Builders of packaging and case-handling machines need a ready-made belt-driven linear axis to use as a gantry beam or transfer axis. A supplier to these builders will stock it and sell it bare. Each builder adds a geared servo, often deciding late which end and which side it goes on, so either side of either end must take it. Fitters must be able to change the belt without taking the axis apart. The axis runs indoors and dry, in cardboard dust.

| Need | Target or limit |
|---|---|
| Volume | 400 a year |
| Works cost | €1,200 at most |
| Stroke | 240 mm at least |
| Payload | 60 kg, centre of mass up to 150 mm above the mounting face and 50 mm off the middle |
| Motion | 3 m/s peak, 45 m/s² |
| Pull on the carriage | 3,400 N moving, 5,000 N at rest |
| Load at rest | 3,000 N down on the carriage; the beam, held at its ends, sags 0.25 mm more at most |
| Repeatability | ±0.2 mm |
| Life | 20,000 km of travel |
| Size, without motor | 1,050 x 200 x 160 mm |
| Mass | 35 kg at most |
| Gearbox | spigot 95 mm, up to 3 mm long; M8 screws on a 109 mm square or a 130 mm circle; keyless clamping hub of 50 mm |
| Payload plate | nine M8 screws on a grid of 110 x 57 mm |
| Machine frame | M8 nuts for 8 mm T-slots, from the sides and from below |
| Position switches | for a 6 mm slot, on either side |

The designer's answer:

**What loads the axis**

The carriage with its guide blocks and clamps should weigh about 5.7 kg. Acceleration then takes (60 + 5.7) x 45 = 2,960 N, so the specified 3,400 N governs. Reaching 3 m/s takes 3² / (2 x 45) = 0.1 m, and stopping takes the same, which fits the stroke.

The payload's mass sits up to 176 mm above the belt's pitch line. It tips the carriage with 60 x 45 x 0.176 = 475 N m.

**Where the motor, rails and belt go**

| Choice | Taken | Rejected | Why it loses |
|---|---|---|---|
| Motor | fixed at an end, belt in a loop | riding on the carriage | a 15 kg geared servo adds 675 N, giving 3,635 N; its cables would flex |
| Guides | two size 20 rails, 116 mm apart | one rail in the middle | 3,000 N, also taken 50 mm off the middle, is 150 N m: 1.3 kN across two rails, about 7.5 kN across one 20 mm rail, which also takes the belt's place |
| Return run | closed channel in the beam | under the beam | it would lie in the dust and cover the middle one of the lower mounting slots |
| Tensioning | at the carriage | sliding idler | the slide would hold about 12 kN, and its pulley would move off the gearbox's centre |
| Head | 110 mm wide, on a separate 160 mm plate | one piece | one piece needs about 38% more stock |

**The gearbox face sizes the pulley**

A 60 x 95 x 18 bearing has the same outside diameter as the gearbox spigot. One 95 mm bore straight through the head therefore takes both bearings and centres a gearbox on either side. The pulley, its guide rings and its bearings go in through that bore, so the head needs no split.

The end plate stands proud beside the head. A round flange for the 130 mm circle needs at least 143 mm under its screw heads, so the shaft must be over 143 / 2 = 71.5 mm from the plate. A head 148 mm long sets it at 74 mm; one of 138 mm would take only flanges under 138 mm.

The pulley has 27 AT10 teeth, giving 270 mm a turn and 667 rpm at 3 m/s. Its guide rings are 91 mm across, 2 mm clear of the bore all round. With 28 teeth they would grow to 94.2 mm and leave 0.4 mm. Torque is 3,400 N x 43 mm = 146 N m, or 215 N m at rest. The buyer's gearbox must supply it.

**Keeping the short span taut**

At the end of travel the span from clamp to pulley is 118.5 mm out of about 1,433 mm of free belt. It takes 92% of any pull. A pretension of 4,700 N leaves it 4,700 - 0.92 x 5,000 = 100 N at rest, so it stays taut only if the tension is set within 2%, which can't be relied on. The wider belt called for below must be tensioned higher; by how much, and what that leaves of the bearings' life, has to be worked out.

The tight side carries 4,700 + 0.92 x 3,400 = 7,830 N in motion. A 50 mm belt should allow about 8,300 N, to be confirmed. A 32 mm belt would allow 5,300 N and fail.

At rest one pulley is pulled inward with 9,300 + 4,300 = 13,600 N. The resultant acts 89 mm above the underside, just within the 90 mm beam. The preload of four M8 corner screws, about 16 kN each, brings it to (13.6 x 89 + 64 x 45) / 77.6 = 53 mm, within the middle third, and so keeps that joint shut.

**Beam and guides**

The top skin (94 x 4 mm) and the floor (136 x 3 mm between slots), 86.5 mm apart, give 1.46 million mm⁴ by themselves. Sag is 3,000 x 600³ / (48 x 69,000 x 1.46 million) = 0.13 mm.

The worst block carries about 1,450 N from tipping, 290 N of weight and 410 N from the sideways offset, 2.15 kN in all against a rating of 22.3 kN. The rails are screwed into steel strips, since only 3 mm of aluminium remains under them.

**Tensioning under the carriage**

Each belt end lies in a 132 mm toothed clamp under a screwed cover. The right cover is keyed in a pocket of the carriage. Two M6 screws draw the left clamp toward it, over 6 mm either way. Each screw carries 2,350 N on 20.1 mm² as the belt is tensioned, or 117 MPa, and 231 MPa if it had to hold half of the 9,300 N. Locking screws then hold both covers to the carriage without loading the belt. The two clamps are one part turned end for end.

**How each piece is made at 400 a year**

| Piece | Material | Process | What it asks of the shape |
|---|---|---|---|
| Beam | aluminium 6063-T6 | extruded, rail seats milled | constant section, screw ports in it |
| Slot strip | PVC | extruded | constant section |
| Nut strip | steel C45 | sawn bar, tapped | plain flat |
| Head, flange plate, carriage, clamp cover | aluminium 6061-T6 | milled | few set-ups, rounded pocket corners |
| Belt clamp | aluminium 6061-T6 | sawn from toothed profile, milled | teeth and feet run along the profile |
| Pulley | steel C45 | turned, grooves milled, ground | groove roots R0.75 |
| Pulley flange | aluminium 6061-T6 | turned from tube | plain ring |
| Slot washer, shim | stainless spring steel 301 | laser cut | flat |

The cost aim decides the heads. A casting would need a mould and still need its bores, faces and threads machined, so at 800 a year they are milled from block. It also makes both ends from the same parts. The rails, blocks, bearings, belt, circlips, buffers, dowels, grease fittings and screws are bought.

**Building and servicing it**

1. The nut strips slide in. The rails are aligned and screwed down, and the blocks run on.
2. Each pulley set goes into its head between circlips, with shims that limit its end float to 0.2 mm. The plate is screwed to the head, then the plate to the beam.
3. The joined clamps stand on the beam. The belt is pushed in at an upper slot, round both pulleys and back. The channel floor, the plates' lower slots and the head windows are level, and the hidden mouths of the slots and windows are flared, so a new belt goes in with the heads on, once the carriage plate is off.
4. The covers, then the carriage, are screwed down. The belt is tensioned at mid-stroke and the clamps locked. The slot strips are snapped in last.

There are no cables or hoses on the axis. The motor stands still, and switches fit in the side slots.

**Check against the brief**

| Target | Verdict |
|---|---|
| Stroke | met: 273 mm between buffers, 33 mm of it to spare for the builder's shock absorbers |
| Payload and motion | to be tested: 2,960 N needed of 3,400 N; guides to be run at 3 m/s |
| 3,400 N moving | to be tested: cords near their limit, 262 N on each of 13 meshing teeth, whose limit at 667 rpm is lower than at rest and must first be worked out |
| 5,000 N at rest | missed by estimate, to be tested: 385 N a tooth, against an estimated 368 N, and 9,300 N in the cords, against about 8,300 N; the belt must be 75 mm wide, which allows 8,300 x 75 / 50 = 12,450 N and 552 N a tooth, and the wider axis be checked against 200 mm, 35 kg and the payload's M8 grid, which the blocks' screws then crowd |
| 3,000 N at rest, and sag | met: about 750 N on each block with the load in the middle, 1,400 N on the worst with it 50 mm off, against 22.3 kN; 0.13 mm of 0.25 mm |
| Repeatability | to be tested: belt backlash is 0.13 mm |
| Life | to be tested for the belt; bearings (30.7 / 6.13)³ million turns x 0.27 m = 34,000 km at 4,700 N of pretension, less with the wider belt's; guides about 55,000 km on a 50 km rating basis, but without a load factor for speed and shock: one of 1.5 leaves 16,000 km, so the factor must be settled with the guides' maker, and larger blocks taken if it exceeds 1.4 |
| Size | met as modelled: 936 x 180 x 142 mm; open with the 75 mm belt, as 180 + 25 = 205 mm unless the carriage's overhang past the blocks is trimmed |
| Mass | met by estimate as modelled, 30 to 32 kg; open with the wider belt; to be weighed |
| Gearbox, payload, frame and switch fits | met: either side of either end takes round gearbox flanges up to 146 mm across, where at least 143 mm is needed; larger ones would hang below the beam; slot nuts and switches must go in at the mouth or before the plates; the builder adds the switches' flag |
| Belt change | missed in part: the heads stay on, but the payload and the carriage plate must come off to reach the clamps; these must instead release and draw out at the carriage's ends, and how they then hold over 9,300 N has to be worked out |
| Dust | to be tested: only block wipers, bearing seals and slot strips; the upper belt run is open, and needs a cover if dust packs the pulleys' grooves |
| Cost, at 400 a year | not costed, so not shown: parts and assembly must be priced against €1,200 before release; milled heads and shared end parts serve it |

Weak spots, of which I accept all but the first and the last:

- The small buffers cannot absorb a 3 m/s crash of about 300 J. The machine's control must stop the carriage first. Should it fail, the payload could be thrown off, so the axis's instructions have the builder set shock absorbers on the machine frame, for 300 J plus the motor's push. At 240 mm of stroke these have (273 - 240) / 2 = 16.5 mm at each end, and whether that is enough has to be worked out.
- The tension screws lie under the belt's edge and need a ball-end driver held at about 20°.
- Only 13.5 mm is free between rail and carriage, so greasing needs a slim coupler.
- The rails' 70 mm hole pitch is drilled to order.
- The clamps rely partly on friction, which needs a pull test. Their grip at the wider belt's pull, over 9,300 N, is to be calculated before that.

The model that follows still has the 50 mm belt and the covered clamps. It can't be released until both are changed, the room for the shock absorbers is worked out and the other points left open above are closed.

design.py (build123d, millimetres) builds the pieces and their assembly, and ends with product, the parts list, where each made piece names the folder of its shop programs. Its other words: bodies: what moves as one, the first standing still; joins: how the copies of a body hold; joints: a tree, each at 0 in the pose drawn; flexible: thin and springy; stops: copies that meet at the end of a range; couples: gears, screws, belts and cables; order: each copy with the way it comes from, and how far; show: about six seconds of the product at work; in_place: wound, tied or threaded where it sits; carries: the load of its use; yearly: how many are made in a year; spec: the ratings, loads, sizes and flows of such a product; tools: tool points with their payload. Part 1 of 2:

FILE: design.py
"""Twin-rail toothed-belt linear axis, size 160, as sold without motor or gearbox."""
import math

from build123d import *


# ---- Metric screws: pitch, tap drill, clearance hole, counterbore; ISO 4762 head and key
PITCH = {3: 0.5, 4: 0.7, 5: 0.8, 6: 1.0, 8: 1.25}
TAP_DRILL = {4: 3.3, 5: 4.2, 6: 5.0, 8: 6.8}
CLEARANCE = {3: 3.4, 4: 4.5, 5: 5.5, 6: 6.6, 8: 9.0}
COUNTERBORE = {3: 6.0, 4: 7.5, 5: 10.0, 6: 10.5, 8: 14.0}
SCREW_HEAD = {3: 5.5, 4: 7.0, 5: 8.5, 6: 10.0, 8: 13.0}
SCREW_KEY = {3: 2.5, 4: 3, 5: 4, 6: 5, 8: 6}
DRILL_POINT, JIG_DRILL_POINT = 140, 118
DRILL_PAST = 3  # a blind hole is drilled so far past its thread
LEAD_IN, EDGE_BREAK = 0.5, 0.4

# ---- Beam
BEAM_L, BEAM_W, BEAM_H, BEAM_R = 600, 160, 90, 2
SLOT_W, SLOT_LIP, SLOT_ROOM, SLOT_NUT, SLOT_DEPTH = 8, 3, 16, 8, 12  # T-slot 8, for M8 slot nuts
SIDE_SLOT_Z = (25, 65)
BOTTOM_SLOT_Y = (-50, 0, 50)
SENSOR_RECESS_W, SENSOR_RECESS_D = 20, 1.5
SENSOR_SLOT_W, SENSOR_LIP, SENSOR_ROOM, SENSOR_DEPTH = 6, 3.5, 11, 8
NUT_SLOT_W, NUT_SLOT_ROOM, NUT_SLOT_TOP, NUT_SLOT_FLOOR = 6, 13, 86, 79.5  # under each rail
SLOT_R, CELL_R, WEB = 0.5, 2, 4
CHANNEL_W, CHANNEL_Z = 58, (26, 39)  # the belt's return channel; the plates' lower slots and the heads' windows are level with its floor
FLOOR_CELL_Y, SIDE_CELL_Y, SIDE_CELL_Z, TOP_CELL_Y, TOP_CELL_Z = (12, 38), 64, 16.5, 47, 75  # the other cells
CORNER_Y, CORNER_Z, CORNER_THREAD = 73, (7.5, 82.5), 24  # screw ports, tapped M8
DOWEL_D, DOWEL_L, DOWEL_Y, DOWEL_Z = 8, 40, 41, 61  # ISO 8734
DOWEL_PRESS, DOWEL_SLIP, DOWEL_SOCKET = 7.98, 8.05, 8.3  # reamed in the head and the flange plate; drilled in the beam, with play for the jig
DOWEL_PILOT, DOWEL_DEPTH, DOWEL_BOSS = 7.8, 12, 16
STRIP_W, STRIP_T, STRIP_LEG, STRIP_BARB, STRIP_L = 9.5, 0.8, 1, 0.4, BEAM_L - 1

# ---- Size 20 profile rails with narrow ball blocks
RAIL_L, RAIL_W, RAIL_H, RAIL_Y = 596, 20, 16.5, 58
RAIL_Z, RAIL_SEAT_W = BEAM_H - 1, RAIL_W + 0.1
RAIL_PITCH, RAIL_LAST, RAIL_HOLES = 70, 250, 8  # drilled to order; the stock pitch is 60
RAIL_HOLE_X = [RAIL_LAST - k * RAIL_PITCH for k in range(RAIL_HOLES)]
RAIL_HOLE, RAIL_SINK_D, RAIL_SINK = 6, 9.5, 8.5
NUT_STRIP_L, NUT_STRIP_W, NUT_STRIP_T = 520, 12, 6
NUT_STRIP_X = sum(RAIL_HOLE_X) / RAIL_HOLES
BLOCK_L, BLOCK_W, BLOCK_H, BLOCK_GAP, BLOCK_X = 59, 44, 30, 4.6, 82
BLOCK_HOLES, BLOCK_THREAD, BLOCK_LINES_Z = (36, 32), 6.5, (10, 22)
CAP_L, CAP_INSET, WIPER_T = 10, 0.4, 1.5
CAP_SCREW_Y, CAP_SCREW_Z, CAP_SCREW_SINK, CAP_SCREW_THREAD = 15, 13, 2.5, 6
NIPPLE_Z, NIPPLE_THREAD, NIPPLE_SOCKET = 23.5, 5.5, 7.5  # between rail and carriage there is room for a slim grease coupler, 13 across at most
NIPPLE_HEX, NIPPLE_BODY, NIPPLE_ELBOW, NIPPLE_ANGLE, EXTENSION_L, GREASE_WAY = 9, 8, 4.5, 45, 10, 2.5

# ---- Belt drive: 50 AT10 belt on two pulleys of 27 teeth
AXIS_Z = 73
BELT_W, BELT_PITCH, BELT_BACK = 50, 10, 2
BELT_TEETH = 183  # it is cut off flush with the inner ends of its clamps
TOOTH_H, TOOTH_ROOT, TOOTH_ANGLE = 2.5, 7.3, 50
TOOTH_TIP = TOOTH_ROOT - 2 * TOOTH_H * math.tan(math.radians(TOOTH_ANGLE / 2))
PULLEY_TEETH, PULLEY_D, PULLEY_FACE, PULLEY_L, PULLEY_BORE = 27, 84.1, 52, 98, 50  # AT10 tip circle; bore 50 H7, for a keyless hub
PITCH_R = PULLEY_TEETH * BELT_PITCH / (2 * math.pi)
GROOVE_DEPTH, GROOVE_FLOOR, GROOVE_TIP_R = 2.35, 5.1, 1.2  # AT10 groove with the narrow gap of a positioning drive: the belt's teeth bear on its floor
GROOVE_ROOT_R = 0.75  # as a 1.5 mm ball mill leaves it; a form hob leaves 0.5
FLOOR_R = PULLEY_D / 2 - GROOVE_DEPTH
BELT_R = FLOOR_R + TOOTH_H  # to the lands between the belt's teeth
JOURNAL_D, JOURNAL_CHAMFER = 60.02, 0.8  # m5, as the shaft is hollow
FLANGE_D, FLANGE_BORE, FLANGE_HUB, FLANGE_T, FLANGE_RIM, FLANGE_FLARE = 91, 60.08, 70, 4, 2, 0.6
BEARING_BORE, BEARING_D, BEARING_B = 60, 95, 18  # 6012-2RS
INNER_RING_D, OUTER_RING_BORE, SEAL_D, SEAL_T, SEAL_SUNK = 71, 84, 88, 1.2, 0.4
BALL_D, BALLS = 10.3, 16
BEARING_Y = PULLEY_FACE / 2 + FLANGE_T
SHIM_BORE, SHIM_D, SHIM_T = 89, 94.7, 0.5  # a thinner or thicker one sets the pulley's end float to 0.2 at most
CLIP_T, CLIP_B, CLIP_LUG, CLIP_EYE, CLIP_GAP = 3, 8.6, 8.8, 3.5, 18  # DIN 472, 95 x 3
CLIP_GROOVE_D, CLIP_GROOVE_W = 98.5, 3.15
CLIP_Y = BEARING_Y + BEARING_B + SHIM_T

# ---- Heads and their flange plates
HEAD_L, HEAD_W, HEAD_H, HEAD_R, HEAD_FOOT_R, HEAD_BEVEL = 148, 110, 137, 14, 3, 2  # half its length keeps a round gearbox flange clear of the plate
HEAD_TOP = HEAD_H - AXIS_Z
RECESS_W, RECESS_D, RECESS_R, RECESS_X, RECESS_Z = 50, 1.5, 5, -47, -46  # its two ends, from the pulley's axis
GEARBOX_SQUARE, GEARBOX_CIRCLE, GEARBOX_THREAD = 109, 130, 16  # gearbox face: 8 x M8, centred in the 95 H7 bore
SIDE_HOLE_X, SIDE_HOLE_THREAD = 55, 10  # 2 x M6, in one side only
WINDOW_H, WINDOW_DEPTH, WINDOW_R = 2 * (AXIS_Z - CHANNEL_Z[0]), 68, 8.5  # runs into the bore without a step, and the bore leads the belt round
PLATE_T, PLATE_TOP_R, PLATE_NECK_R = 20, 3, 2
BELT_SLOT_L, BELT_SLOT_W = 57, 13
UPPER_SLOT_Z = 115.5
LOWER_SLOT_Z, FLARE = CHANNEL_Z[0] + BELT_SLOT_W / 2, 1.5  # each hidden mouth on the belt's way is flared
RELIEF_R, RELIEF_DEPTH = 7.5, 10
PLATE_SCREW_Z, PLATE_SCREW_SINK, PLATE_SCREW_THREAD = (40, 82.5), 8.6, 16
TOP_SCREW_Y, TOP_SCREW_Z, TOP_SCREW_SINK, TOP_SCREW_THREAD = 25, 128.5, 4.2, 12
BUFFER_D, BUFFER_H, BUFFER_Y, BUFFER_Z = 15, 8.5, 47, 123.5
BUFFER_DISC, BUFFER_STUD, BUFFER_THREAD = 0.8, 10, 12
PULLEY_X = BEAM_L / 2 + PLATE_T + HEAD_L / 2

# ---- Carriage
CARRIAGE_L, CARRIAGE_W, CARRIAGE_T, NOSE_R, CARRIAGE_BEVEL = 310, 180, 23, 20, 2.5
CARRIAGE_X, CARRIAGE_Z = -111, RAIL_Z + BLOCK_H
BAND_Y, BAND_W, BAND_D = 36, 24, 0.5
LOAD_GRID, LOAD_THREAD = (110, 57), 12  # 9 x M8 for the payload
BLOCK_SCREW_SINK = 12
LOCK_Y, LOCK_SLOT_X, LOCK_SLOT_W, LOCK_SLOT_SINK = 30, (91, 130), 11, 14
LOCK_X, LOCK_PITCH = 108, 20  # two locking screws in each slot
WASHER_L, WASHER_W, WASHER_T = 32, 10.5, 2  # spreads their load on the slot's ledges
NOTCH_L, NOTCH_W, NOTCH_D, NOTCH_R, NOTCH_THREAD = 15, 12, 6, 3, 8  # with an M4 in its floor
DIMPLE_D, DIMPLES, MIDDLE_DIMPLE_Y = 1.6, ((52, 71), (60, 57), (78, 71)), 74.5
RIB_L, RIB_W, RIB_H = 224, 4, 1.5  # reference edge for the far blocks
POCKET_D, POCKET_R, POCKET_SIDE_PLAY, POCKET_END_PLAY = 5.5, 4.5, 0.6, 0.1

# ---- Belt clamps: the right one is keyed in the carriage, and two screws draw the left one toward it
CLAMP_W, CLAMP_H = 70, 15.5
CLAMP_TEETH, CLAMP_END, CLAMP_PLAY, CLAMP_R = 13, 1, 0.1, 0.5
CLAMP_L = CLAMP_TEETH * BELT_PITCH + 2 * CLAMP_END
CLAMP_Z = AXIS_Z + BELT_R
BELT_GAP = 4 * PULLEY_X + (PULLEY_TEETH - BELT_TEETH) * BELT_PITCH  # between the belt's two ends, before it is stretched
CLAMP_X = (BELT_GAP + CLAMP_TEETH * BELT_PITCH) / 2
TAKE_UP_OUT, TAKE_UP_IN = 6, 6  # from its place on the unstretched belt, the left clamp slides out for fitting and in for tensioning
FOOT_X, FOOT_W, FOOT_LIFT = 35, 5, 1.5  # a clamp stands on the beam until its locking screws lift it
TOOTHED_W, LEDGE_DROP, LEG_DROP = BELT_W + 0.5, 3, 2  # the cover's legs straddle the teeth and stay clear of the ledges, so it bears on any belt
SQUEEZE = 0.3  # of the belt, under the cover screws' preload
COVER_T = CARRIAGE_Z + POCKET_D - CLAMP_Z + LEG_DROP
COVER_CHANNEL_W, COVER_CHANNEL_D, COVER_R = BELT_W + 1, LEG_DROP + BELT_BACK - SQUEEZE, 5
COVER_RELIEF_W, COVER_RELIEF_D = 46, 0.3  # the cover seats in the carriage on its two sides, and its middle is free to spring
COVER_SCREW_X, COVER_SCREW_SINK = (-55, -20, 15, 55), 4.2  # the cover fits one way round
TENSION_Y, TENSION_DROP, TENSION_SINK = 22.5, 9, 8
TENSION_THREAD, TENSION_BORE = 20, 8  # M6 for the other clamp's screw; the inner half of the through hole

END_OF_TRAVEL = BEAM_L / 2 - BUFFER_H - CARRIAGE_L / 2
SIDES = (-1, 1)
ON_FLOOR = (Align.CENTER, Align.CENTER, Align.MIN)
HANGING = (Align.CENTER, Align.CENTER, Align.MAX)
CORNER_SCREWS = [(s * CORNER_Y, z) for s in SIDES for z in CORNER_Z]
DOWELS = [(s * DOWEL_Y, DOWEL_Z) for s in SIDES]


def point_length(diameter, angle=DRILL_POINT):
    return diameter / 2 / math.tan(math.radians(angle / 2))


def blind_hole(diameter, depth, pilot, lead_in=0.0):
    """A tapped or reamed hole down from z = 0, with the rest of its pilot hole and the drill's point."""
    r, floor = diameter / 2, depth + DRILL_PAST
    mouth = [(r + lead_in, 0), (r, -lead_in)] if lead_in else [(r, 0)]
    with BuildPart() as hole:
        with BuildSketch(Plane.XZ):
            Polygon((0, 0), (0, -floor - point_length(pilot)), (pilot / 2, -floor), (pilot / 2, -depth), (r, -depth), *mouth[::-1], align=None)
        revolve(axis=Axis.Z)
    return hole.part


def tapped_hole(size, depth):
    return blind_hole(size, depth, TAP_DRILL[size])


def t_slot(mouth, lip, room, nut, depth, floor):
    """A T-slot that runs from its mouth on y = 0 toward +y."""
    half = [(mouth / 2, -1), (mouth / 2, lip), (room / 2, lip), (room / 2, nut)] + ([(floor / 2, depth)] if depth > nut else [])
    with BuildSketch() as slot:
        Polygon(*half, *[(-x, y) for x, y in half[::-1]], align=None)
    return slot.sketch


def beam_cells():
    """The hollows of the beam."""
    inner, (floor, roof) = CHANNEL_W / 2 + WEB, CHANNEL_Z
    with BuildSketch() as cells:
        Polygon((FLOOR_CELL_Y[0], WEB), (FLOOR_CELL_Y[1], WEB), (FLOOR_CELL_Y[1], SIDE_CELL_Z - WEB), (FLOOR_CELL_Y[0], SIDE_CELL_Z - WEB), align=None)
        Polygon((inner, SIDE_CELL_Z), (SIDE_CELL_Y, SIDE_CELL_Z), (SIDE_CELL_Y, TOP_CELL_Z), (TOP_CELL_Y, TOP_CELL_Z), (TOP_CELL_Y, BEAM_H - WEB), (inner, BEAM_H - WEB), align=None)
        with Locations((DOWEL_Y, DOWEL_Z)):  # the dowel's boss and the web that carries it
            Rectangle(DOWEL_BOSS, DOWEL_BOSS - 2, mode=Mode.SUBTRACT)
            Rectangle(BEAM_W / 2, WEB, mode=Mode.SUBTRACT)
        mirror(about=Plane.YZ)
        for low, high in ((SIDE_CELL_Z, floor - WEB), CHANNEL_Z, (roof + WEB, BEAM_H - WEB)):
            with Locations((0, (low + high) / 2)):
                Rectangle(CHANNEL_W, high - low)
        fillet(cells.vertices(), CELL_R)
    return cells.sketch


def beam_section():
    """The extruded section: x across the beam, y up."""
    mounting_slot = t_slot(SLOT_W, SLOT_LIP, SLOT_ROOM, SLOT_NUT, SLOT_DEPTH, SLOT_W)
    sensor_slot = t_slot(SENSOR_SLOT_W, SENSOR_LIP, SENSOR_ROOM, SENSOR_DEPTH, SENSOR_DEPTH, SENSOR_ROOM)
    nut_slot = t_slot(NUT_SLOT_W, BEAM_H - NUT_SLOT_TOP, NUT_SLOT_ROOM, BEAM_H - NUT_SLOT_FLOOR, 0, NUT_SLOT_ROOM)
    cells = beam_cells()
    with BuildSketch() as section:
        Rectangle(BEAM_W, BEAM_H, align=(Align.CENTER, Align.MIN))
        fillet(section.vertices(), BEAM_R)
        with Locations(*[Location((s * BEAM_W / 2, z), s * 90) for s in SIDES for z in SIDE_SLOT_Z], *[(y, 0) for y in BOTTOM_SLOT_Y]):
            add(mounting_slot, mode=Mode.SUBTRACT)
        with Locations(*[Location((s * BEAM_W / 2, BEAM_H / 2), s * 90) for s in SIDES]):
            add(sensor_slot, mode=Mode.SUBTRACT)
            Rectangle(SENSOR_RECESS_W, 2 * SENSOR_RECESS_D, mode=Mode.SUBTRACT)
        with Locations(*[Location((s * RAIL_Y, BEAM_H), 180) for s in SIDES]):
            add(nut_slot, mode=Mode.SUBTRACT)
        fillet([v for v in section.vertices() if min(v.Y, BEAM_H - v.Y) > BEAM_R + 0.1 or abs(v.X) < BEAM_W / 2 - BEAM_R - 0.1], SLOT_R)
        add(cells, mode=Mode.SUBTRACT)
        with Locations(*CORNER_SCREWS, *DOWELS):
            Circle(TAP_DRILL[8] / 2, mode=Mode.SUBTRACT)
    return section.sketch


def make_beam():
    section = beam_section()
    with BuildPart() as beam:
        extrude(Plane.YZ * section, amount=BEAM_L / 2, both=True)
        with Locations(*[(0, s * RAIL_Y, RAIL_Z) for s in SIDES]):  # milled rail seats
            Box(BEAM_L, RAIL_SEAT_W, BEAM_H - RAIL_Z, align=ON_FLOOR, mode=Mode.SUBTRACT)
        with Locations(*[Plane((s * BEAM_L / 2, 0, 0), x_dir=(0, s, 0), z_dir=(s, 0, 0)) for s in SIDES]):
            with Locations(*CORNER_SCREWS):
                Cylinder(8 / 2, CORNER_THREAD, align=HANGING, mode=Mode.SUBTRACT)
            with Locations(*DOWELS):
                Cylinder(DOWEL_SOCKET / 2, DOWEL_DEPTH, align=HANGING, mode=Mode.SUBTRACT)
                Cone(DOWEL_SOCKET / 2, DOWEL_SOCKET / 2 + LEAD_IN, LEAD_IN, align=HANGING, mode=Mode.SUBTRACT)
                with Locations((0, 0, -DOWEL_DEPTH)):
                    Cone(0, DOWEL_SOCKET / 2, point_length(DOWEL_SOCKET, JIG_DRILL_POINT), align=HANGING, mode=Mode.SUBTRACT)
    return beam.part


def strip_section():
    """The slot strip's section: its face lies on x = 0, its two barbed legs point to +x."""
    out, tip = SLOT_W / 2 - 0.05, SLOT_LIP + 2
    half = [(-STRIP_T, STRIP_W / 2), (0, STRIP_W / 2), (0, out), (SLOT_LIP, out), (SLOT_LIP + 0.3, out + STRIP_BARB + 0.05), (tip, out - 0.4), (tip, out - STRIP_LEG), (0.2, out - STRIP_LEG)]
    with BuildSketch() as section:
        Polygon(*half[::-1], *[(x, -y) for x, y in half], align=None)
    return section.sketch


def make_slot_strip():
    section = strip_section()
    with BuildPart() as strip:
        extrude(Plane.YZ * section, amount=STRIP_L / 2, both=True)
    return strip.part


def make_nut_strip():
    with BuildPart() as strip:
        Box(NUT_STRIP_L, NUT_STRIP_W, NUT_STRIP_T, align=HANGING)
        with GridLocations(RAIL_PITCH, 1, RAIL_HOLES, 1):
            Hole(5 / 2)
    return strip.part


def rail_section(play=0.0):
    """Foot, waist and the head with its four ball tracks, grown by play."""
    w, h = RAIL_W / 2 + play, RAIL_H + play
    with BuildSketch() as section:
        with BuildLine():
            Polyline((0, 0), (w - 0.5, 0), (w, 0.5), (w, 3), (w - 3, 6), (w - 3, 8.5), (w - 2.2, 8.5 - play))
            RadiusArc((w - 2.2, 8.5 - play), (w, 10.7 - play), 4)
            Line((w, 10.7 - play), (w, h - 2.8))
            RadiusArc((w, h - 2.8), (w - 2.8, h), 4)
            Polyline((w - 2.8, h), (0, h), (0, 0))
        make_face()
        mirror(about=Plane.YZ)
    return section.sketch


def make_rail():
    section = rail_section()
    with BuildPart() as rail:
        extrude(Plane.YZ * section, amount=RAIL_L / 2, both=True)
        with Locations(*[(x, 0, RAIL_H) for x in RAIL_HOLE_X]):
            CounterBoreHole(RAIL_HOLE / 2, RAIL_SINK_D / 2, RAIL_SINK)
    return rail.part


def make_ball_block():
    """The steel body; its origin lies on the rail's underside."""
    way = rail_section(0.1)
    with BuildPart() as block:
        with Locations((0, 0, BLOCK_H)):
            Box(BLOCK_L, BLOCK_W, BLOCK_H - BLOCK_GAP, align=HANGING)
        chamfer(block.edges().filter_by(Axis.X), 0.5)
        with Locations(*[(0, s * BLOCK_W / 2, z) for s in SIDES for z in BLOCK_LINES_Z]):  # bounds of the ground side faces
            Box(BLOCK_L, 0.4, 0.4, mode=Mode.SUBTRACT)
        extrude(Plane.YZ * way, amount=BLOCK_L, both=True, mode=Mode.SUBTRACT)
        with Locations((0, 0, BLOCK_H)), GridLocations(*BLOCK_HOLES, 2, 2):
            Hole(5 / 2, BLOCK_THREAD)
        with Locations(*[Plane((a * BLOCK_L / 2, b * CAP_SCREW_Y, CAP_SCREW_Z), z_dir=(a, 0, 0)) for a in SIDES for b in SIDES]):
            Hole(3 / 2, CAP_SCREW_THREAD)
    return block.part


def make_end_cap():
    """Turns the balls round and carries the wiper; it lies against the block at x = 0."""
    way = rail_section(0.1)
    low, high, wide = BLOCK_GAP, BLOCK_H - CAP_INSET, BLOCK_W - 2 * CAP_INSET
    with BuildPart() as cap:
        with BuildSketch(Plane.YZ), Locations((0, (low + high) / 2)):
            RectangleRounded(wide, high - low, 1)
        extrude(amount=CAP_L - WIPER_T)
        with BuildSketch(Plane.YZ.offset(CAP_L - WIPER_T)), Locations((0, (low + high) / 2)):
            RectangleRounded(wide - 1, high - low - 1, 1)
        extrude(amount=WIPER_T)
        extrude(Plane.YZ * way, amount=CAP_L, mode=Mode.SUBTRACT)
        with Locations(Plane.YZ.offset(CAP_L)):
            with Locations((0, NIPPLE_Z)):
                Hole(6 / 2, NIPPLE_SOCKET)
            with Locations(*[(s * CAP_SCREW_Y, CAP_SCREW_Z) for s in SIDES]):
                CounterBoreHole(CLEARANCE[3] / 2, COUNTERBORE[3] / 2, CAP_SCREW_SINK)
        with Locations(*[Plane((4.5, s * wide / 2, NIPPLE_Z + 0.5), z_dir=(0, s, 0)) for s in SIDES]):  # pilot holes for side nipples
            Hole(1.5, 2)
    return cap.part


def nipple_stem(height):
    """A hexagon of that height on z = 0, over a short M6 thread."""
    with BuildPart() as stem:
        Cylinder(6 / 2, NIPPLE_THREAD, align=HANGING)
        chamfer(stem.edges().group_by(Axis.Z)[0], 0.6)
        with BuildSketch():
            RegularPolygon(NIPPLE_HEX / 2, 6, major_radius=False, rotation=30)
        extrude(amount=height)
    return stem.part


def make_nipple_extension():
    stem = nipple_stem(EXTENSION_L)
    with BuildPart() as extension:
        add(stem)
        with Locations((0, 0, EXTENSION_L)):
            CounterBoreHole(GREASE_WAY / 2, 6 / 2, NIPPLE_SOCKET)
    return extension.part


def make_grease_nipple():
    """DIN 71412 B, M6; its head leans toward +x."""
    stem = nipple_stem(NIPPLE_BODY)
    elbow = Plane.XY.offset(NIPPLE_ELBOW).rotated((0, NIPPLE_ANGLE, 0))
    with BuildPart() as nipple:
        add(stem)
        with BuildSketch(Plane(elbow.origin, x_dir=elbow.x_dir, z_dir=(0, -1, 0))):
            Polygon((0, 0), (3, 0), (3, 5), (2.45, 6.4), (2.45, 7.8), (3.25, 8.8), (3.25, 9.9), (1.6, 12.5), (1, 12.5), (1, 12), (0, 12), align=None)
        revolve(axis=Axis(elbow.origin, elbow.z_dir))
        with Locations((0, 0, NIPPLE_ELBOW)):
            Cylinder(GREASE_WAY / 2, NIPPLE_ELBOW + NIPPLE_THREAD, align=HANGING, mode=Mode.SUBTRACT)
    return nipple.part


def head_outline(inset=0.0):
    """The head seen from the side, about the pulley's axis; inset moves its top and outer end inward."""
    with BuildSketch() as outline:
        with Locations((-HEAD_L / 2, -AXIS_Z)):
            Rectangle(HEAD_L - inset, HEAD_H - inset, align=(Align.MIN, Align.MIN))
        fillet(outline.vertices().group_by(Axis.Y)[-1].sort_by(Axis.X)[-1], HEAD_R - inset)
        fillet(outline.vertices().group_by(Axis.Y)[0].sort_by(Axis.X)[-1], HEAD_FOOT_R)
    return outline.sketch


def head_recess():
    """The shallow recess that carries the belt's line over the top and down the end."""
    core = head_outline(RECESS_D)
    with BuildPart() as recess:
        with Locations((RECESS_X, 0, RECESS_Z)):
            Box(HEAD_L, RECESS_W, HEAD_H, align=(Align.MIN, Align.CENTER, Align.MIN))
        fillet(recess.edges().filter_by(Axis.Z).group_by(Axis.X)[0] + recess.edges().filter_by(Axis.X).group_by(Axis.Z)[0], RECESS_R)
        extrude(Plane.XZ * core, amount=HEAD_W, both=True, mode=Mode.SUBTRACT)
    return recess.part


GEARBOX_HOLES = [(a * r, b * r) for r in (GEARBOX_SQUARE / 2, GEARBOX_CIRCLE / 2 * math.cos(math.radians(45))) for a in SIDES for b in SIDES]
PLATE_SCREWS = [(s * DOWEL_Y, z) for s in SIDES for z in PLATE_SCREW_Z]
TOP_SCREWS = [(s * TOP_SCREW_Y, TOP_SCREW_Z) for s in SIDES]
BUFFERS = [(s * BUFFER_Y, BUFFER_Z) for s in SIDES]


def make_head():
    """The origin lies on the pulley's axis; the beam is toward -x."""
    outline, recess = head_outline(), head_recess()
    with BuildPart() as head:
        extrude(Plane.XZ * outline, amount=HEAD_W / 2, both=True)
        chamfer([e for f in head.faces().filter_by(Axis.Y) for e in f.edges() if e.center().X > 1 - HEAD_L / 2], HEAD_BEVEL)
        add(recess, mode=Mode.SUBTRACT)
        with Locations(*[Plane((0, s * HEAD_W / 2, 0), x_dir=(-s, 0, 0), z_dir=(0, s, 0)) for s in SIDES]):
            Cylinder(BEARING_D / 2, HEAD_W / 2, align=HANGING, mode=Mode.SUBTRACT)
            Cone(BEARING_D / 2, BEARING_D / 2 + LEAD_IN, LEAD_IN, align=HANGING, mode=Mode.SUBTRACT)
            with Locations((0, 0, CLIP_Y + CLIP_T - HEAD_W / 2)):
                Cylinder(CLIP_GROOVE_D / 2, CLIP_GROOVE_W, align=HANGING, mode=Mode.SUBTRACT)
            with Locations(*GEARBOX_HOLES):
                add(tapped_hole(8, GEARBOX_THREAD), mode=Mode.SUBTRACT)
        with Locations(*[Plane((s * SIDE_HOLE_X, HEAD_W / 2, 0), z_dir=(0, 1, 0)) for s in SIDES]):
            add(tapped_hole(6, SIDE_HOLE_THREAD), mode=Mode.SUBTRACT)
        with BuildSketch(Plane.YZ.offset(-HEAD_L / 2)):
            RectangleRounded(CHANNEL_W, WINDOW_H, WINDOW_R)
        extrude(amount=WINDOW_DEPTH, mode=Mode.SUBTRACT)
        chamfer(head.faces().sort_by(Axis.X)[0].inner_wires()[0].edges(), FLARE)
        with Locations(Plane((-HEAD_L / 2, 0, -AXIS_Z), x_dir=(0, -1, 0), z_dir=(-1, 0, 0))):
            with Locations(*PLATE_SCREWS):
                add(tapped_hole(8, PLATE_SCREW_THREAD), mode=Mode.SUBTRACT)
            with Locations(*TOP_SCREWS):
                add(tapped_hole(4, TOP_SCREW_THREAD), mode=Mode.SUBTRACT)
            with Locations(*DOWELS):
                add(blind_hole(DOWEL_PRESS, DOWEL_DEPTH, DOWEL_PILOT, LEAD_IN), mode=Mode.SUBTRACT)
    return head.part


def make_flange_plate():
    """It lies on the beam's end at x = 0 and carries the head on its other face."""
    with BuildPart() as plate:
        with BuildSketch(Plane.YZ) as outline:
            RectangleRounded(BEAM_W, BEAM_H, BEAM_R, align=(Align.CENTER, Align.MIN))
            RectangleRounded(HEAD_W, HEAD_H, PLATE_TOP_R, align=(Align.CENTER, Align.MIN))
            fillet([v for v in outline.vertices() if abs(abs(v.X) - HEAD_W / 2) + abs(v.Y - BEAM_H) < 0.1], PLATE_NECK_R)
            with Locations((0, LOWER_SLOT_Z), (0, UPPER_SLOT_Z)):
                SlotOverall(BELT_SLOT_L, BELT_SLOT_W, mode=Mode.SUBTRACT)
        extrude(amount=PLATE_T)
        beam_side, head_side = plate.faces().filter_by(Axis.X).sort_by(Axis.X)
        chamfer(head_side.inner_wires().edges() + beam_side.inner_wires().sort_by(Axis.Z)[0].edges(), FLARE)
        with BuildSketch(Plane.YZ.offset(PLATE_T)):  # room for the corner screws' heads
            with Locations(*[(y + math.copysign(RELIEF_R, y), z + math.copysign(RELIEF_R, z - BEAM_H / 2)) for y, z in CORNER_SCREWS]):
                RectangleRounded(4 * RELIEF_R, 4 * RELIEF_R, RELIEF_R)
        extrude(amount=-RELIEF_DEPTH, mode=Mode.SUBTRACT)
        with Locations(Plane((0, 0, 0), x_dir=(0, -1, 0), z_dir=(-1, 0, 0))):
            with Locations(*CORNER_SCREWS):
                Hole(CLEARANCE[8] / 2)
            with Locations(*PLATE_SCREWS):
                CounterBoreHole(CLEARANCE[8] / 2, COUNTERBORE[8] / 2, PLATE_SCREW_SINK)
            with Locations(*TOP_SCREWS):
                CounterBoreHole(CLEARANCE[4] / 2, COUNTERBORE[4] / 2, TOP_SCREW_SINK)
            with Locations(*BUFFERS):
                add(tapped_hole(4, BUFFER_THREAD), mode=Mode.SUBTRACT)
        with Locations(*[Plane((PLATE_T, y, z), z_dir=(1, 0, 0)) for y, z in DOWELS]):
            CounterSinkHole(DOWEL_SLIP / 2, DOWEL_SLIP / 2 + LEAD_IN, counter_sink_angle=90)
    return plate.part


def pulley_section():
    """The toothed rim; the first groove lies on +x."""
    high = GROOVE_DEPTH + 1
    mouth = GROOVE_FLOOR / 2 + high * math.tan(math.radians(TOOTH_ANGLE / 2))
    with BuildSketch() as section:
        Circle(PULLEY_D / 2)
        with PolarLocations(FLOOR_R, PULLEY_TEETH):
            Polygon((0, -GROOVE_FLOOR / 2), (high, -mouth), (high, mouth), (0, GROOVE_FLOOR / 2), align=None, mode=Mode.SUBTRACT)
        fillet(section.vertices().sort_by_distance((0, 0, 0))[-2 * PULLEY_TEETH:], GROOVE_TIP_R)
        fillet(section.vertices().sort_by_distance((0, 0, 0))[:2 * PULLEY_TEETH], GROOVE_ROOT_R)
    return section.sketch


def make_pulley():
    """Toothed pulley and hollow shaft in one piece, about z."""
    section = pulley_section()
    with BuildPart() as pulley:
        extrude(section, amount=PULLEY_FACE / 2, both=True)
        Cylinder(JOURNAL_D / 2, PULLEY_L)
        Hole(PULLEY_BORE / 2)
        chamfer(pulley.edges().group_by(Axis.Z)[0] + pulley.edges().group_by(Axis.Z)[-1], JOURNAL_CHAMFER)
    return pulley.part


def flange_profile():
    """Half the flange ring's section as (radius, z), from the bore on the belt's side."""
    bore, hub, rim = FLANGE_BORE / 2, FLANGE_HUB / 2, FLANGE_D / 2
    return [(bore, 0.6), (bore + 0.6, 0), (PULLEY_D / 2, 0), (rim, FLANGE_FLARE), (rim, FLANGE_RIM), (hub, FLANGE_RIM), (hub, FLANGE_T), (bore + 0.3, FLANGE_T), (bore, FLANGE_T - 0.3)]


def make_pulley_flange():
    """Guides the belt and spaces the bearing's inner ring."""
    with BuildPart() as flange:
        with BuildSketch(Plane.XZ):
            Polygon(*flange_profile(), align=None)
        revolve(axis=Axis.Z)
    return flange.part


def bearing_ring(bore, outside, seal_seats):
    with BuildPart() as ring:
        with BuildSketch(Plane.XZ) as section:
            with Locations(((bore + outside) / 4, BEARING_B / 2)):
                Rectangle((outside - bore) / 2, BEARING_B)
            chamfer(section.vertices().group_by(Axis.X)[-1 if seal_seats else 0], 0.6)
            with Locations(((BEARING_BORE + BEARING_D) / 4, BEARING_B / 2)):
                Circle(BALL_D / 2 + 0.05, mode=Mode.SUBTRACT)
            if seal_seats:
                with Locations((0, 0), (0, BEARING_B)):
                    Rectangle(SEAL_D, 2 * (SEAL_SUNK + SEAL_T), mode=Mode.SUBTRACT)
        revolve(axis=Axis.Z)
    return ring.part


def make_bearing_outer_ring():
    return bearing_ring(OUTER_RING_BORE, BEARING_D, True)


def make_bearing_inner_ring():
    return bearing_ring(BEARING_BORE, INNER_RING_D, False)


def make_bearing_balls():
    circle = (BEARING_BORE + BEARING_D) / 4
    with BuildPart() as balls:
        with BuildSketch(Plane.XZ), Locations((circle, BEARING_B / 2)):  # the cage
            Rectangle(4, 2)
        revolve(axis=Axis.Z)
        with Locations((0, 0, BEARING_B / 2)), PolarLocations(circle, BALLS):
            Sphere(BALL_D / 2)
    return balls.part


def make_bearing_seal():
    with BuildPart() as seal:
        Cylinder(SEAL_D / 2, SEAL_T, align=ON_FLOOR)
        Hole(INNER_RING_D / 2 + 0.05)
    return seal.part


def make_shim():
    with BuildPart() as shim:
        Cylinder(SHIM_D / 2, SHIM_T, align=ON_FLOOR)
        Hole(SHIM_BORE / 2)
    return shim.part


def make_circlip():
    """Sprung into its groove, with its gap toward -y."""
    outer, across = CLIP_GROOVE_D / 2, CLIP_GAP / 2 + CLIP_EYE + 0.5
    reach = outer - CLIP_LUG + CLIP_EYE
    turn = math.asin(across / reach)
    with BuildPart() as clip:
        with BuildSketch():
            Circle(outer + 1)
            with Locations((0, -0.25 * CLIP_B)):
                Circle(outer - 0.75 * CLIP_B, mode=Mode.SUBTRACT)
            with Locations(*[Location((0, 0), s * math.degrees(turn)) for s in SIDES]), Locations((0, -outer)):
                RectangleRounded(2 * CLIP_EYE + 2, 2 * CLIP_LUG, 1)
            Circle(outer, mode=Mode.INTERSECT)
            Rectangle(CLIP_GAP, 2 * outer, align=(Align.CENTER, Align.MAX), mode=Mode.SUBTRACT)
            with Locations(*[(s * across, -reach * math.cos(turn)) for s in SIDES]):
                Circle(CLIP_EYE / 2, mode=Mode.SUBTRACT)
        extrude(amount=CLIP_T)
    return clip.part


def make_buffer():
    """The rubber dome, bonded to its stud's disc."""
    r = BUFFER_D / 2
    with BuildPart() as dome:
        with BuildSketch(Plane.XZ):
            with BuildLine():
                Polyline((0, BUFFER_H), (0, BUFFER_DISC), (r - 1, BUFFER_DISC), (r - 1, 0), (r, 0), (r, BUFFER_H - r))
                RadiusArc((r, BUFFER_H - r), (0, BUFFER_H), -r)
            make_face()
        revolve(axis=Axis.Z)
    return dome.part


def make_buffer_stud():
    with BuildPart() as stud:
        Cylinder(BUFFER_D / 2 - 1, BUFFER_DISC, align=ON_FLOOR)
        Cylinder(4 / 2, BUFFER_STUD, align=HANGING)
        chamfer(stud.edges().group_by(Axis.Z)[0], 0.5)
    return stud.part


FIRST_RUN = PULLEY_X - CARRIAGE_X - BELT_GAP / 2  # from the belt's right-hand end to the idler
WRAP = math.pi * PITCH_R


def belt_point(s, radius):
    """(x, z) of the belt, s along its pitch line from its right-hand end, at that radius from the pulleys' axes."""
    s -= FIRST_RUN
    if s <= 0:
        return PULLEY_X + s, radius
    if s <= WRAP:
        return PULLEY_X + radius * math.sin(s / PITCH_R), radius * math.cos(s / PITCH_R)
    s -= WRAP + 2 * PULLEY_X
    if s <= 0:
        return -PULLEY_X - s, -radius
    if s <= WRAP:
        return -PULLEY_X - radius * math.sin(s / PITCH_R), -radius * math.cos(s / PITCH_R)
    return -PULLEY_X + s - WRAP, radius


def make_belt():
    """AT10 belt off the roll, as it lies round the pulleys, whose axes are at z = 0."""
    tip = FLOOR_R + 0.03
    tooth = [(-TOOTH_ROOT / 2, BELT_R), (-TOOTH_TIP / 2, tip), (TOOTH_TIP / 2, tip), (TOOTH_ROOT / 2, BELT_R)]
    teeth = [belt_point((k + 0.5) * BELT_PITCH + u, r) for k in range(BELT_TEETH) for u, r in tooth]
    with BuildPart() as belt:
        with BuildSketch(Plane.XZ):
            SlotCenterToCenter(2 * PULLEY_X, 2 * (BELT_R + BELT_BACK))
            Polygon(*teeth[::-1], align=None, mode=Mode.SUBTRACT)
            with Locations((CARRIAGE_X, BELT_R)):
                Rectangle(BELT_GAP, BELT_PITCH, mode=Mode.SUBTRACT)
        extrude(amount=BELT_W / 2, both=True)
    return belt.part


LOAD_HOLES = [(i * LOAD_GRID[0], j * LOAD_GRID[1]) for i in (-1, 0, 1) for j in (-1, 0, 1)]
BLOCKS = [(a * BLOCK_X, b * RAIL_Y) for b in SIDES for a in SIDES]
BLOCK_SCREWS = [(x + a * BLOCK_HOLES[0] / 2, y + b * BLOCK_HOLES[1] / 2) for x, y in BLOCKS for a in SIDES for b in SIDES]
LOCK_SLOTS = [(a * sum(LOCK_SLOT_X) / 2, b * LOCK_Y) for a in SIDES for b in SIDES]
NOTCH_HOLES = [(s * BLOCK_X, s * (CARRIAGE_W - NOTCH_W) / 2) for s in SIDES]
DIMPLE_SPOTS = [(a * x, b * y) for a in SIDES for b in SIDES for x, y in DIMPLES] + [(0, MIDDLE_DIMPLE_Y)]
POCKET_W = CLAMP_W + POCKET_SIDE_PLAY
POCKETS = [(-CLAMP_X - (TAKE_UP_OUT - TAKE_UP_IN) / 2, CLAMP_L + TAKE_UP_OUT + TAKE_UP_IN), (CLAMP_X, CLAMP_L + POCKET_END_PLAY)]  # middle and length
RIB_Y = RAIL_Y + BLOCK_W / 2


def make_carriage():
    """Its seat on the blocks is z = 0."""
    slot_run = LOCK_SLOT_X[1] - LOCK_SLOT_X[0]
    with BuildPart() as carriage:
        with BuildSketch(Plane.XZ) as side:
            Rectangle(CARRIAGE_L, CARRIAGE_T, align=(Align.CENTER, Align.MIN))
            fillet(side.vertices().group_by(Axis.Y)[-1], NOSE_R)
        extrude(amount=CARRIAGE_W / 2, both=True)
        chamfer([e for f in carriage.faces().filter_by(Axis.Y) for e in f.edges() if e.center().Z > 0.1], CARRIAGE_BEVEL)
        chamfer(carriage.edges().group_by(Axis.Z)[0], EDGE_BREAK)
        with BuildSketch():  # pockets that guide the left clamp and key the right one
            for x, length in POCKETS:
                with Locations((x, 0)):
                    RectangleRounded(length, POCKET_W, POCKET_R)
        extrude(amount=POCKET_D, mode=Mode.SUBTRACT)
        chamfer(carriage.faces().sort_by(Axis.Z)[0].inner_wires().edges(), LEAD_IN)
        with Locations((0, RIB_Y + RIB_W / 2, 0)):
            Box(RIB_L, RIB_W, RIB_H, align=HANGING)
        top = Plane.XY.offset(CARRIAGE_T)
        with BuildSketch(top), Locations(*[(0, s * BAND_Y) for s in SIDES]):
            Rectangle(CARRIAGE_L, BAND_W)
        extrude(amount=-BAND_D, mode=Mode.SUBTRACT)
        with BuildSketch(top), Locations(*[(s * BLOCK_X, s * CARRIAGE_W / 2) for s in SIDES]):
            RectangleRounded(NOTCH_L, 2 * NOTCH_W, NOTCH_R)
        extrude(amount=-NOTCH_D, mode=Mode.SUBTRACT)
        with BuildSketch(top), Locations(*LOCK_SLOTS):
            SlotCenterToCenter(slot_run, LOCK_SLOT_W)
        extrude(amount=-LOCK_SLOT_SINK, mode=Mode.SUBTRACT)
        with BuildSketch(top), Locations(*LOCK_SLOTS):
            SlotCenterToCenter(slot_run, CLEARANCE[6])
        extrude(amount=-CARRIAGE_T, mode=Mode.SUBTRACT)
        with Locations(top):
            with Locations(*BLOCK_SCREWS):
                CounterBoreHole(CLEARANCE[5] / 2, COUNTERBORE[5] / 2, BLOCK_SCREW_SINK)
            with Locations(*LOAD_HOLES):
                add(tapped_hole(8, LOAD_THREAD), mode=Mode.SUBTRACT)
            with Locations(*DIMPLE_SPOTS):
                Cone(0, DIMPLE_D / 2, DIMPLE_D / 2, align=HANGING, mode=Mode.SUBTRACT)
        with Locations(*[(x, y, CARRIAGE_T - NOTCH_D) for x, y in NOTCH_HOLES]):
            add(tapped_hole(4, NOTCH_THREAD), mode=Mode.SUBTRACT)
    return carriage.part


COVER_SCREWS = [(x, s * LOCK_Y) for x in COVER_SCREW_X for s in SIDES]
LOCK_SCREWS = [(LOCK_X - CLAMP_X + a * LOCK_PITCH / 2, b * LOCK_Y) for a in SIDES for b in SIDES]
FOOT_DROP = CLAMP_Z - BEAM_H - FOOT_LIFT


def clamp_section():
    """The toothed profile on its two feet, with its ridges on y = 0."""
    with BuildSketch() as section:
        Rectangle(CLAMP_L, CLAMP_H, align=(Align.CENTER, Align.MAX))
        with Locations(*[(s * FOOT_X, 0) for s in SIDES]):
            Rectangle(FOOT_W, FOOT_DROP, align=(Align.CENTER, Align.MAX))
        with GridLocations(BELT_PITCH, 1, CLAMP_TEETH, 1):
            Trapezoid(TOOTH_ROOT + 2 * CLAMP_PLAY, TOOTH_H, 90 - TOOTH_ANGLE / 2, rotation=180, align=(Align.CENTER, Align.MIN), mode=Mode.SUBTRACT)
        fillet(section.vertices(), CLAMP_R)
    return section.sketch


def make_belt_clamp():
    """The belt leaves toward +x. One tension screw passes through it, and the other clamp's screws into it."""
    section = clamp_section()
    with BuildPart() as clamp:
        extrude(Plane.XZ * section, amount=CLAMP_W / 2, both=True)
        with Locations(*[(0, s * CLAMP_W / 2, 0) for s in SIDES]):
            Box(CLAMP_L, CLAMP_W - TOOTHED_W, LEDGE_DROP, align=HANGING, mode=Mode.SUBTRACT)
        with Locations(*COVER_SCREWS):
            Hole(4 / 2)
        with Locations(Plane((CLAMP_L / 2, TENSION_Y, -TENSION_DROP), z_dir=(1, 0, 0))):
            CounterBoreHole(CLEARANCE[6] / 2, COUNTERBORE[6] / 2, TENSION_SINK)
        with Locations(Plane((-CLAMP_L / 2, TENSION_Y, -TENSION_DROP), z_dir=(-1, 0, 0))):
            Hole(TENSION_BORE / 2, CLAMP_L / 2)
        with Locations(Plane((-CLAMP_L / 2, -TENSION_Y, -TENSION_DROP), z_dir=(-1, 0, 0))):
            add(tapped_hole(6, TENSION_THREAD), mode=Mode.SUBTRACT)
    return clamp.part


def make_clamp_cover():
    """Presses the belt into the clamp's teeth; the locking screws draw it into the carriage's pocket."""
    with BuildPart() as cover:
        with BuildSketch():
            RectangleRounded(CLAMP_L, CLAMP_W, COVER_R)
        extrude(amount=COVER_T)
        chamfer(cover.edges().group_by(Axis.Z)[-1], LEAD_IN)
        Box(CLAMP_L, COVER_CHANNEL_W, COVER_CHANNEL_D, align=ON_FLOOR, mode=Mode.SUBTRACT)
        with Locations((0, 0, COVER_T)):
            Box(CLAMP_L, COVER_RELIEF_W, COVER_RELIEF_D, align=HANGING, mode=Mode.SUBTRACT)
        with Locations(*LOCK_SCREWS):
            Hole(6 / 2)
        with Locations(*[(x, y, COVER_T) for x, y in COVER_SCREWS]):
            CounterBoreHole(CLEARANCE[4] / 2, COUNTERBORE[4] / 2, COVER_SCREW_SINK)
    return cover.part


def make_slot_washer():
    with BuildPart() as washer:
        with BuildSketch():
            SlotOverall(WASHER_L, WASHER_W)
            with GridLocations(LOCK_PITCH, 1, 2, 1):
                Circle(CLEARANCE[6] / 2, mode=Mode.SUBTRACT)
        extrude(amount=WASHER_T)
    return washer.part


def make_dowel():
    """It goes into the head with its tapered end, at z = 0."""
    lead = 1.6
    with BuildPart() as dowel:
        with Locations((0, 0, lead)):
            Cylinder(DOWEL_D / 2, DOWEL_L - lead, align=ON_FLOOR)
        fillet(dowel.edges().sort_by(Axis.Z)[-1], 0.08 * DOWEL_D)
        Cone(DOWEL_D / 2 - lead * math.tan(math.radians(15)), DOWEL_D / 2, lead, align=ON_FLOOR)
    return dowel.part


def make_screw(size, length):
    """ISO 4762."""
    with BuildPart() as screw:
        Cylinder(SCREW_HEAD[size] / 2, size, align=ON_FLOOR)
        chamfer(screw.edges().group_by(Axis.Z)[-1], size / 10)
        Cylinder(size / 2, length, align=HANGING)
        chamfer(screw.edges().group_by(Axis.Z)[0], min(0.6, 0.12 * size))
        with BuildSketch(Plane.XY.offset(size)):
            RegularPolygon(SCREW_KEY[size] / 2, 6, major_radius=False)
        extrude(amount=-0.55 * size, mode=Mode.SUBTRACT)
    return screw.part

if __name__ == "__main__":
    beam, strip, nut_strip, rail = make_beam(), make_slot_strip(), make_nut_strip(), make_rail()
    block, cap, extension, nipple = make_ball_block(), make_end_cap(), make_nipple_extension(), make_grease_nipple()
    head, plate, dowel, buffer, stud = make_head(), make_flange_plate(), make_dowel(), make_buffer(), make_buffer_stud()
    pulley, flange, shim, circlip, belt = make_pulley(), make_pulley_flange(), make_shim(), make_circlip(), make_belt()
    outer_ring, inner_ring, balls, seal = make_bearing_outer_ring(), make_bearing_inner_ring(), make_bearing_balls(), make_bearing_seal()
    carriage, clamp, cover, washer = make_carriage(), make_belt_clamp(), make_clamp_cover(), make_slot_washer()
    m4x16, m4x25, m5x16, m6x16 = make_screw(4, 16), make_screw(4, 25), make_screw(5, 16), make_screw(6, 16)
    m3x12, m6x150, m8x25, m8x30 = make_screw(3, 12), make_screw(6, 150), make_screw(8, 25), make_screw(8, 30)

    # The left end, which drives, comes first in every list; it is the right end turned about z.
    turns = (Rot(0, 0, 180), Rot(0, 0, 0))
    outward, inward = Rot(0, 90, 0), Rot(0, -90, 0)
    ends = [turn * Pos(BEAM_L / 2, 0, 0) for turn in turns]
    hubs = [Pos(s * PULLEY_X, 0, AXIS_Z) for s in SIDES]
    hub_sides = [hub * turn * Rot(0, 0, 180) * Rot(90, 0, 0) for hub in hubs for turn in turns]  # z out along the shaft, y up
    bearings = [side * Pos(0, 0, BEARING_Y) for side in hub_sides]
    # Each pulley stands so that its grooves take the belt's teeth.
    wound = (FIRST_RUN + 2 * PULLEY_X, FIRST_RUN)
    pulleys = [hub * Rot(-90, 0, 0) * Rot(0, 0, math.degrees((BELT_PITCH / 2 - s) / PITCH_R) - 90) for hub, s in zip(hubs, wound)]
    table = Pos(CARRIAGE_X, 0, CARRIAGE_Z)
    blocks = [Pos(CARRIAGE_X + x, y, RAIL_Z) for x, y in BLOCKS]
    caps = [place * turn * Pos(BLOCK_L / 2, 0, 0) for place in blocks for turn in turns]
    # Each nipple stands on its block's outer end and leans toward the nearer side.
    grease_ports = [place * turns[x > 0] * Pos(BLOCK_L / 2 + CAP_L, 0, NIPPLE_Z) * outward * Rot(0, 0, math.copysign(90, x * y)) for place, (x, y) in zip(blocks, BLOCKS)]
    clamps = [Pos(CARRIAGE_X, 0, CLAMP_Z) * turn * Pos(CLAMP_X, 0, 0) for turn in turns]
    locks = [table * Pos(a * LOCK_X, b * LOCK_Y, CARRIAGE_T - LOCK_SLOT_SINK) for a in SIDES for b in SIDES]

    assembly = Compound(children=[
        Location() * beam,  # Beam-1
        *[turn * Pos(0, -BEAM_W / 2, SIDE_SLOT_Z[0]) * strip for turn in turns[::-1]],  # Slot strip
        *[Pos(NUT_STRIP_X, s * RAIL_Y, NUT_SLOT_TOP) * nut_strip for s in SIDES],  # Nut strip
        *[Pos(0, s * RAIL_Y, RAIL_Z) * rail for s in SIDES],  # Rail
        *[Pos(x, s * RAIL_Y, RAIL_Z + RAIL_H - RAIL_SINK) * m5x16 for s in SIDES for x in RAIL_HOLE_X],  # Rail screw
        *[end * plate for end in ends],  # Flange plate
        *[hub * turn * head for hub, turn in zip(hubs, turns)],  # Head
        *[end * Pos((PLATE_T + DOWEL_L) / 2, y, z) * inward * dowel for end in ends for y, z in DOWELS],  # Dowel
        *[end * Pos(PLATE_SCREW_SINK, y, z) * inward * m8x25 for end in ends for y, z in PLATE_SCREWS],  # Plate screw
        *[end * Pos(TOP_SCREW_SINK, y, z) * inward * m4x25 for end in ends for y, z in TOP_SCREWS],  # Top screw
        *[end * Pos(PLATE_T - RELIEF_DEPTH, y, z) * outward * m8x30 for end in ends for y, z in CORNER_SCREWS],  # Corner screw
        *[end * Pos(0, y, z) * inward * buffer for end in ends for y, z in BUFFERS],  # Buffer
        *[end * Pos(0, y, z) * inward * stud for end in ends for y, z in BUFFERS],  # Buffer stud
        *[place * pulley for place in pulleys],  # Pulley
        *[side * Pos(0, 0, PULLEY_FACE / 2) * flange for side in hub_sides],  # Pulley flange
        *[place * inner_ring for place in bearings],  # Bearing inner ring
        *[place * outer_ring for place in bearings],  # Bearing outer ring
        *[place * balls for place in bearings],  # Bearing balls
        *[place * Pos(0, 0, z) * seal for place in bearings for z in (SEAL_SUNK, BEARING_B - SEAL_SUNK - SEAL_T)],  # Bearing seal
        *[place * Pos(0, 0, BEARING_B) * shim for place in bearings],  # Shim
        *[side * Pos(0, 0, CLIP_Y) * circlip for side in hub_sides],  # Circlip
        Pos(0, 0, AXIS_Z) * belt,  # Belt-1
        *[place * block for place in blocks],  # Ball block
        *[place * cap for place in caps],  # End cap
        *[place * Pos(CAP_L - CAP_SCREW_SINK, s * CAP_SCREW_Y, CAP_SCREW_Z) * outward * m3x12 for place in caps for s in SIDES],  # Cap screw
        *[place * extension for place in grease_ports],  # Nipple extension
        *[place * Pos(0, 0, EXTENSION_L) * nipple for place in grease_ports],  # Grease nipple
        table * carriage,  # Carriage-1
        *[table * Pos(x, y, CARRIAGE_T - BLOCK_SCREW_SINK) * m5x16 for x, y in BLOCK_SCREWS],  # Block screw
        *[place * clamp for place in clamps],  # Belt clamp
        *[place * Pos(0, 0, -LEG_DROP) * cover for place in clamps],  # Clamp cover
        *[place * Pos(x, y, COVER_T - LEG_DROP - COVER_SCREW_SINK) * m4x16 for place in clamps for x, y in COVER_SCREWS],  # Cover screw
        *[place * Pos(CLAMP_L / 2 - TENSION_SINK, TENSION_Y, -TENSION_DROP) * outward * m6x150 for place in clamps],  # Tension screw
        *[place * washer for place in locks],  # Slot washer
        *[place * Pos(s * LOCK_PITCH / 2, 0, WASHER_T) * m6x16 for place in locks for s in SIDES],  # Locking screw
    ])


def copies(name, last, first=1):
    return [f"{name}-{k}" for k in range(first, last + 1)]


def put(names, way, travel):
    return {"put": names, "from": way, "travel": travel}


def female(size, start, end):
    return {"male": False, "d": size, "pitch": PITCH[size], "from": start, "to": end}


UP, NEAR, FAR, LEFT, RIGHT = [0, 0, 1], [0, -1, 0], [0, 1, 0], [-1, 0, 0], [1, 0, 0]


def block_steps(n):
    """Block n takes its nipple and runs onto the rail from the end on its own side of the carriage."""
    out = RIGHT if BLOCKS[n - 1][0] > 0 else LEFT
    return [
        {"group": f"block {n}", "steps": [
            {"put": [f"Ball block-{n}", *copies("End cap", 2 * n, 2 * n - 1)]},
            put(copies("Cap screw", 4 * n - 2, 4 * n - 3), LEFT, 20), put(copies("Cap screw", 4 * n, 4 * n - 1), RIGHT, 20),
            put([f"Nipple extension-{n}"], out, 15), put([f"Grease nipple-{n}"], out, 15)]},
        put([f"@block {n}"], out, 400 if out == RIGHT else 180),
    ]


def head_steps(n):
    """Head n (1 left, 2 right) is built on the bench, then bolted to the beam."""
    out, back = (LEFT, RIGHT) if n == 1 else (RIGHT, LEFT)
    near, far = 2 * n - 1, 2 * n

    def bearing(k):
        return [f"Bearing inner ring-{k}", f"Bearing outer ring-{k}", f"Bearing balls-{k}", *copies("Bearing seal", 2 * k, 2 * k - 1)]

    return [
        {"group": f"pulley set {n}", "steps": [
            {"put": [f"Pulley-{n}"]},
            put([f"Pulley flange-{near}"], NEAR, 30), put(bearing(near), NEAR, 30),
            put([f"Pulley flange-{far}"], FAR, 30), put(bearing(far), FAR, 30)]},
        {"group": f"head {n}", "steps": [
            {"put": [f"Head-{n}"]},
            put([f"Circlip-{far}"], FAR, 15), put([f"Shim-{far}"], NEAR, 110), put([f"@pulley set {n}"], NEAR, 110),
            put([f"Shim-{near}"], NEAR, 15), put([f"Circlip-{near}"], NEAR, 15),
            put(copies("Dowel", far, near), back, 15), put([f"Flange plate-{n}"], back, 35),
            put(copies("Plate screw", 4 * n, 4 * n - 3) + copies("Top screw", far, near), back, 40),
            put(copies("Buffer", far, near) + copies("Buffer stud", far, near), back, 15)]},
        put([f"@head {n}"], out, 30),
        put(copies("Corner screw", 4 * n, 4 * n - 3), out, 35),
    ]


GUIDE = "profile rail and carriage 20, narrow blocks, 596 long, 22.3 kN"
BEARING = "ball bearing 6012-2RS, 60 x 95 x 18, sealed, 30.7 kN"
BUFFER = "rubber buffer, domed, 15 x 8.5, stud M4 x 10"
NIPPLE_MALE = {"male": True, "d": 6, "pitch": PITCH[6], "from": [0, 0, -NIPPLE_THREAD], "to": [0, 0, 0]}
ANODISED = "natural anodised aluminium"
BELT_PULL, BELT_PULL_AT_REST = 3400, 5000  # N
SHORT_SPAN = PULLEY_X - END_OF_TRAVEL - CLAMP_X - CLAMP_L / 2  # from the left clamp to the drive pulley, at the stop
SHORT_SHARE = 1 - SHORT_SPAN / (4 * PULLEY_X + WRAP - 2 * CLAMP_X - CLAMP_L)  # what that span takes of a pull: 92%
PRETENSION = 4700  # N, from 3.4 of stretch: the short span stays taut under either pull; in motion it carries 7830 N of the cords' 8300
CLAMP_LOAD = round(PRETENSION + SHORT_SHARE * BELT_PULL_AT_REST, -2)
PULLEY_LOAD = round(2 * PRETENSION + (2 * SHORT_SHARE - 1) * BELT_PULL_AT_REST, -2)
TRAVEL = [-END_OF_TRAVEL - CARRIAGE_X, END_OF_TRAVEL - CARRIAGE_X]
MM_PER_DEGREE = PULLEY_TEETH * BELT_PITCH / 360

product = {
    "name": "Twin-rail toothed-belt linear axis, size 160",
    "yearly": 400,
    "pieces": {
        "Beam": {"folder": "beam", "material": "aluminium 6063-T6", "finish": ANODISED},
        "Slot strip": {"folder": "slot_strip", "material": "PVC", "finish": "#1b1f2b plastic", "flexible": True},
        "Nut strip": {"folder": "nut_strip", "material": "steel C45", "finish": "zinc steel"},
        "Flange plate": {"folder": "flange_plate", "material": "aluminium 6061-T6", "finish": ANODISED},
        "Head": {"folder": "head", "material": "aluminium 6061-T6", "finish": ANODISED},
        "Pulley": {"folder": "pulley", "material": "steel C45", "finish": "nickel"},
        "Pulley flange": {"folder": "pulley_flange", "material": "aluminium 6061-T6", "finish": ANODISED},
        "Carriage": {"folder": "carriage", "material": "aluminium 6061-T6", "finish": ANODISED},
        "Belt clamp": {"folder": "belt_clamp", "material": "aluminium 6061-T6", "finish": ANODISED},
        "Clamp cover": {"folder": "clamp_cover", "material": "aluminium 6061-T6", "finish": ANODISED},
        "Slot washer": {"folder": "slot_washer", "material": "stainless spring steel 301", "finish": "stainless steel"},
        "Shim": {"folder": "shim", "material": "stainless spring steel 301", "finish": "stainless steel"},
        "Rail": {"bought": GUIDE, "material": "bearing steel", "finish": "ground steel", "grams": 1370},
        "Ball block": {"bought": GUIDE, "material": "bearing steel", "finish": "ground steel", "grams": 330,
                       "threads": [female(5, [a * BLOCK_HOLES[0] / 2, b * BLOCK_HOLES[1] / 2, BLOCK_H], [a * BLOCK_HOLES[0] / 2, b * BLOCK_HOLES[1] / 2, BLOCK_H - BLOCK_THREAD]) for a in SIDES for b in SIDES]
                       + [female(3, [a * BLOCK_L / 2, b * CAP_SCREW_Y, CAP_SCREW_Z], [a * (BLOCK_L / 2 - CAP_SCREW_THREAD), b * CAP_SCREW_Y, CAP_SCREW_Z]) for a in SIDES for b in SIDES]},
        "End cap": {"bought": GUIDE, "material": "acetal (POM)", "finish": "black plastic", "grams": 10,
                    "threads": [female(6, [CAP_L, 0, NIPPLE_Z], [CAP_L - NIPPLE_SOCKET, 0, NIPPLE_Z])]},
        "Nipple extension": {"bought": f"grease nipple extension M6 x M6, {EXTENSION_L} long", "material": "zinc steel", "finish": "zinc steel", "grams": 4.7,
                             "threads": [NIPPLE_MALE, female(6, [0, 0, EXTENSION_L], [0, 0, EXTENSION_L - NIPPLE_SOCKET])]},
        "Grease nipple": {"bought": "grease nipple M6, DIN 71412 B, 45 degrees", "material": "zinc steel", "finish": "zinc steel", "grams": 6.1, "threads": [NIPPLE_MALE]},
        "Belt": {"bought": f"timing belt 50 AT10, polyurethane with steel cords, open, {BELT_TEETH} teeth",
                 "material": "TPU", "finish": "black rubber", "grams": 531, "flexible": True},
        "Bearing outer ring": {"bought": BEARING, "material": "bearing steel", "finish": "ground steel", "grams": 185},
        "Bearing inner ring": {"bought": BEARING, "material": "bearing steel", "finish": "ground steel", "grams": 135},
        "Bearing balls": {"bought": BEARING, "material": "bearing steel", "finish": "ground steel", "grams": 80},
        "Bearing seal": {"bought": BEARING, "material": "rubber NBR", "finish": "black rubber", "grams": 8},
        "Circlip": {"bought": "bore circlip DIN 472 95 x 3, groove 98.5 x 3.15", "material": "spring steel", "finish": "zinc steel", "grams": 41, "flexible": True},
        "Buffer": {"bought": BUFFER, "material": "rubber NBR", "finish": "black rubber", "grams": 1.2},
        "Buffer stud": {"bought": BUFFER, "material": "zinc steel", "finish": "zinc steel", "grams": 1.8,
                        "threads": [{"male": True, "d": 4, "pitch": PITCH[4], "from": [0, 0, 0], "to": [0, 0, -BUFFER_STUD]}]},
        "Dowel": {"bought": "hardened dowel pin 8 m6 x 40, steel, ISO 8734", "material": "hardened steel, 60 HRC", "finish": "ground steel", "grams": 15.8},
        # All screws are class 8.8 and go in with medium threadlocker.
        "Cap screw": {"bought": "ISO4762 M3x12", "finish": "blackened steel"},
        "Rail screw": {"bought": "ISO4762 M5x16", "finish": "blackened steel"},
        "Block screw": {"bought": "ISO4762 M5x16", "finish": "zinc steel"},
        "Plate screw": {"bought": "ISO4762 M8x25", "finish": "zinc steel"},
        "Corner screw": {"bought": "ISO4762 M8x30", "finish": "zinc steel"},
        "Top screw": {"bought": "ISO4762 M4x25", "finish": "zinc steel"},
        "Cover screw": {"bought": "ISO4762 M4x16", "finish": "zinc steel"},
        "Locking screw": {"bought": "ISO4762 M6x16", "finish": "zinc steel"},
        "Tension screw": {"bought": "ISO4762 M6x150", "finish": "zinc steel"},
    },
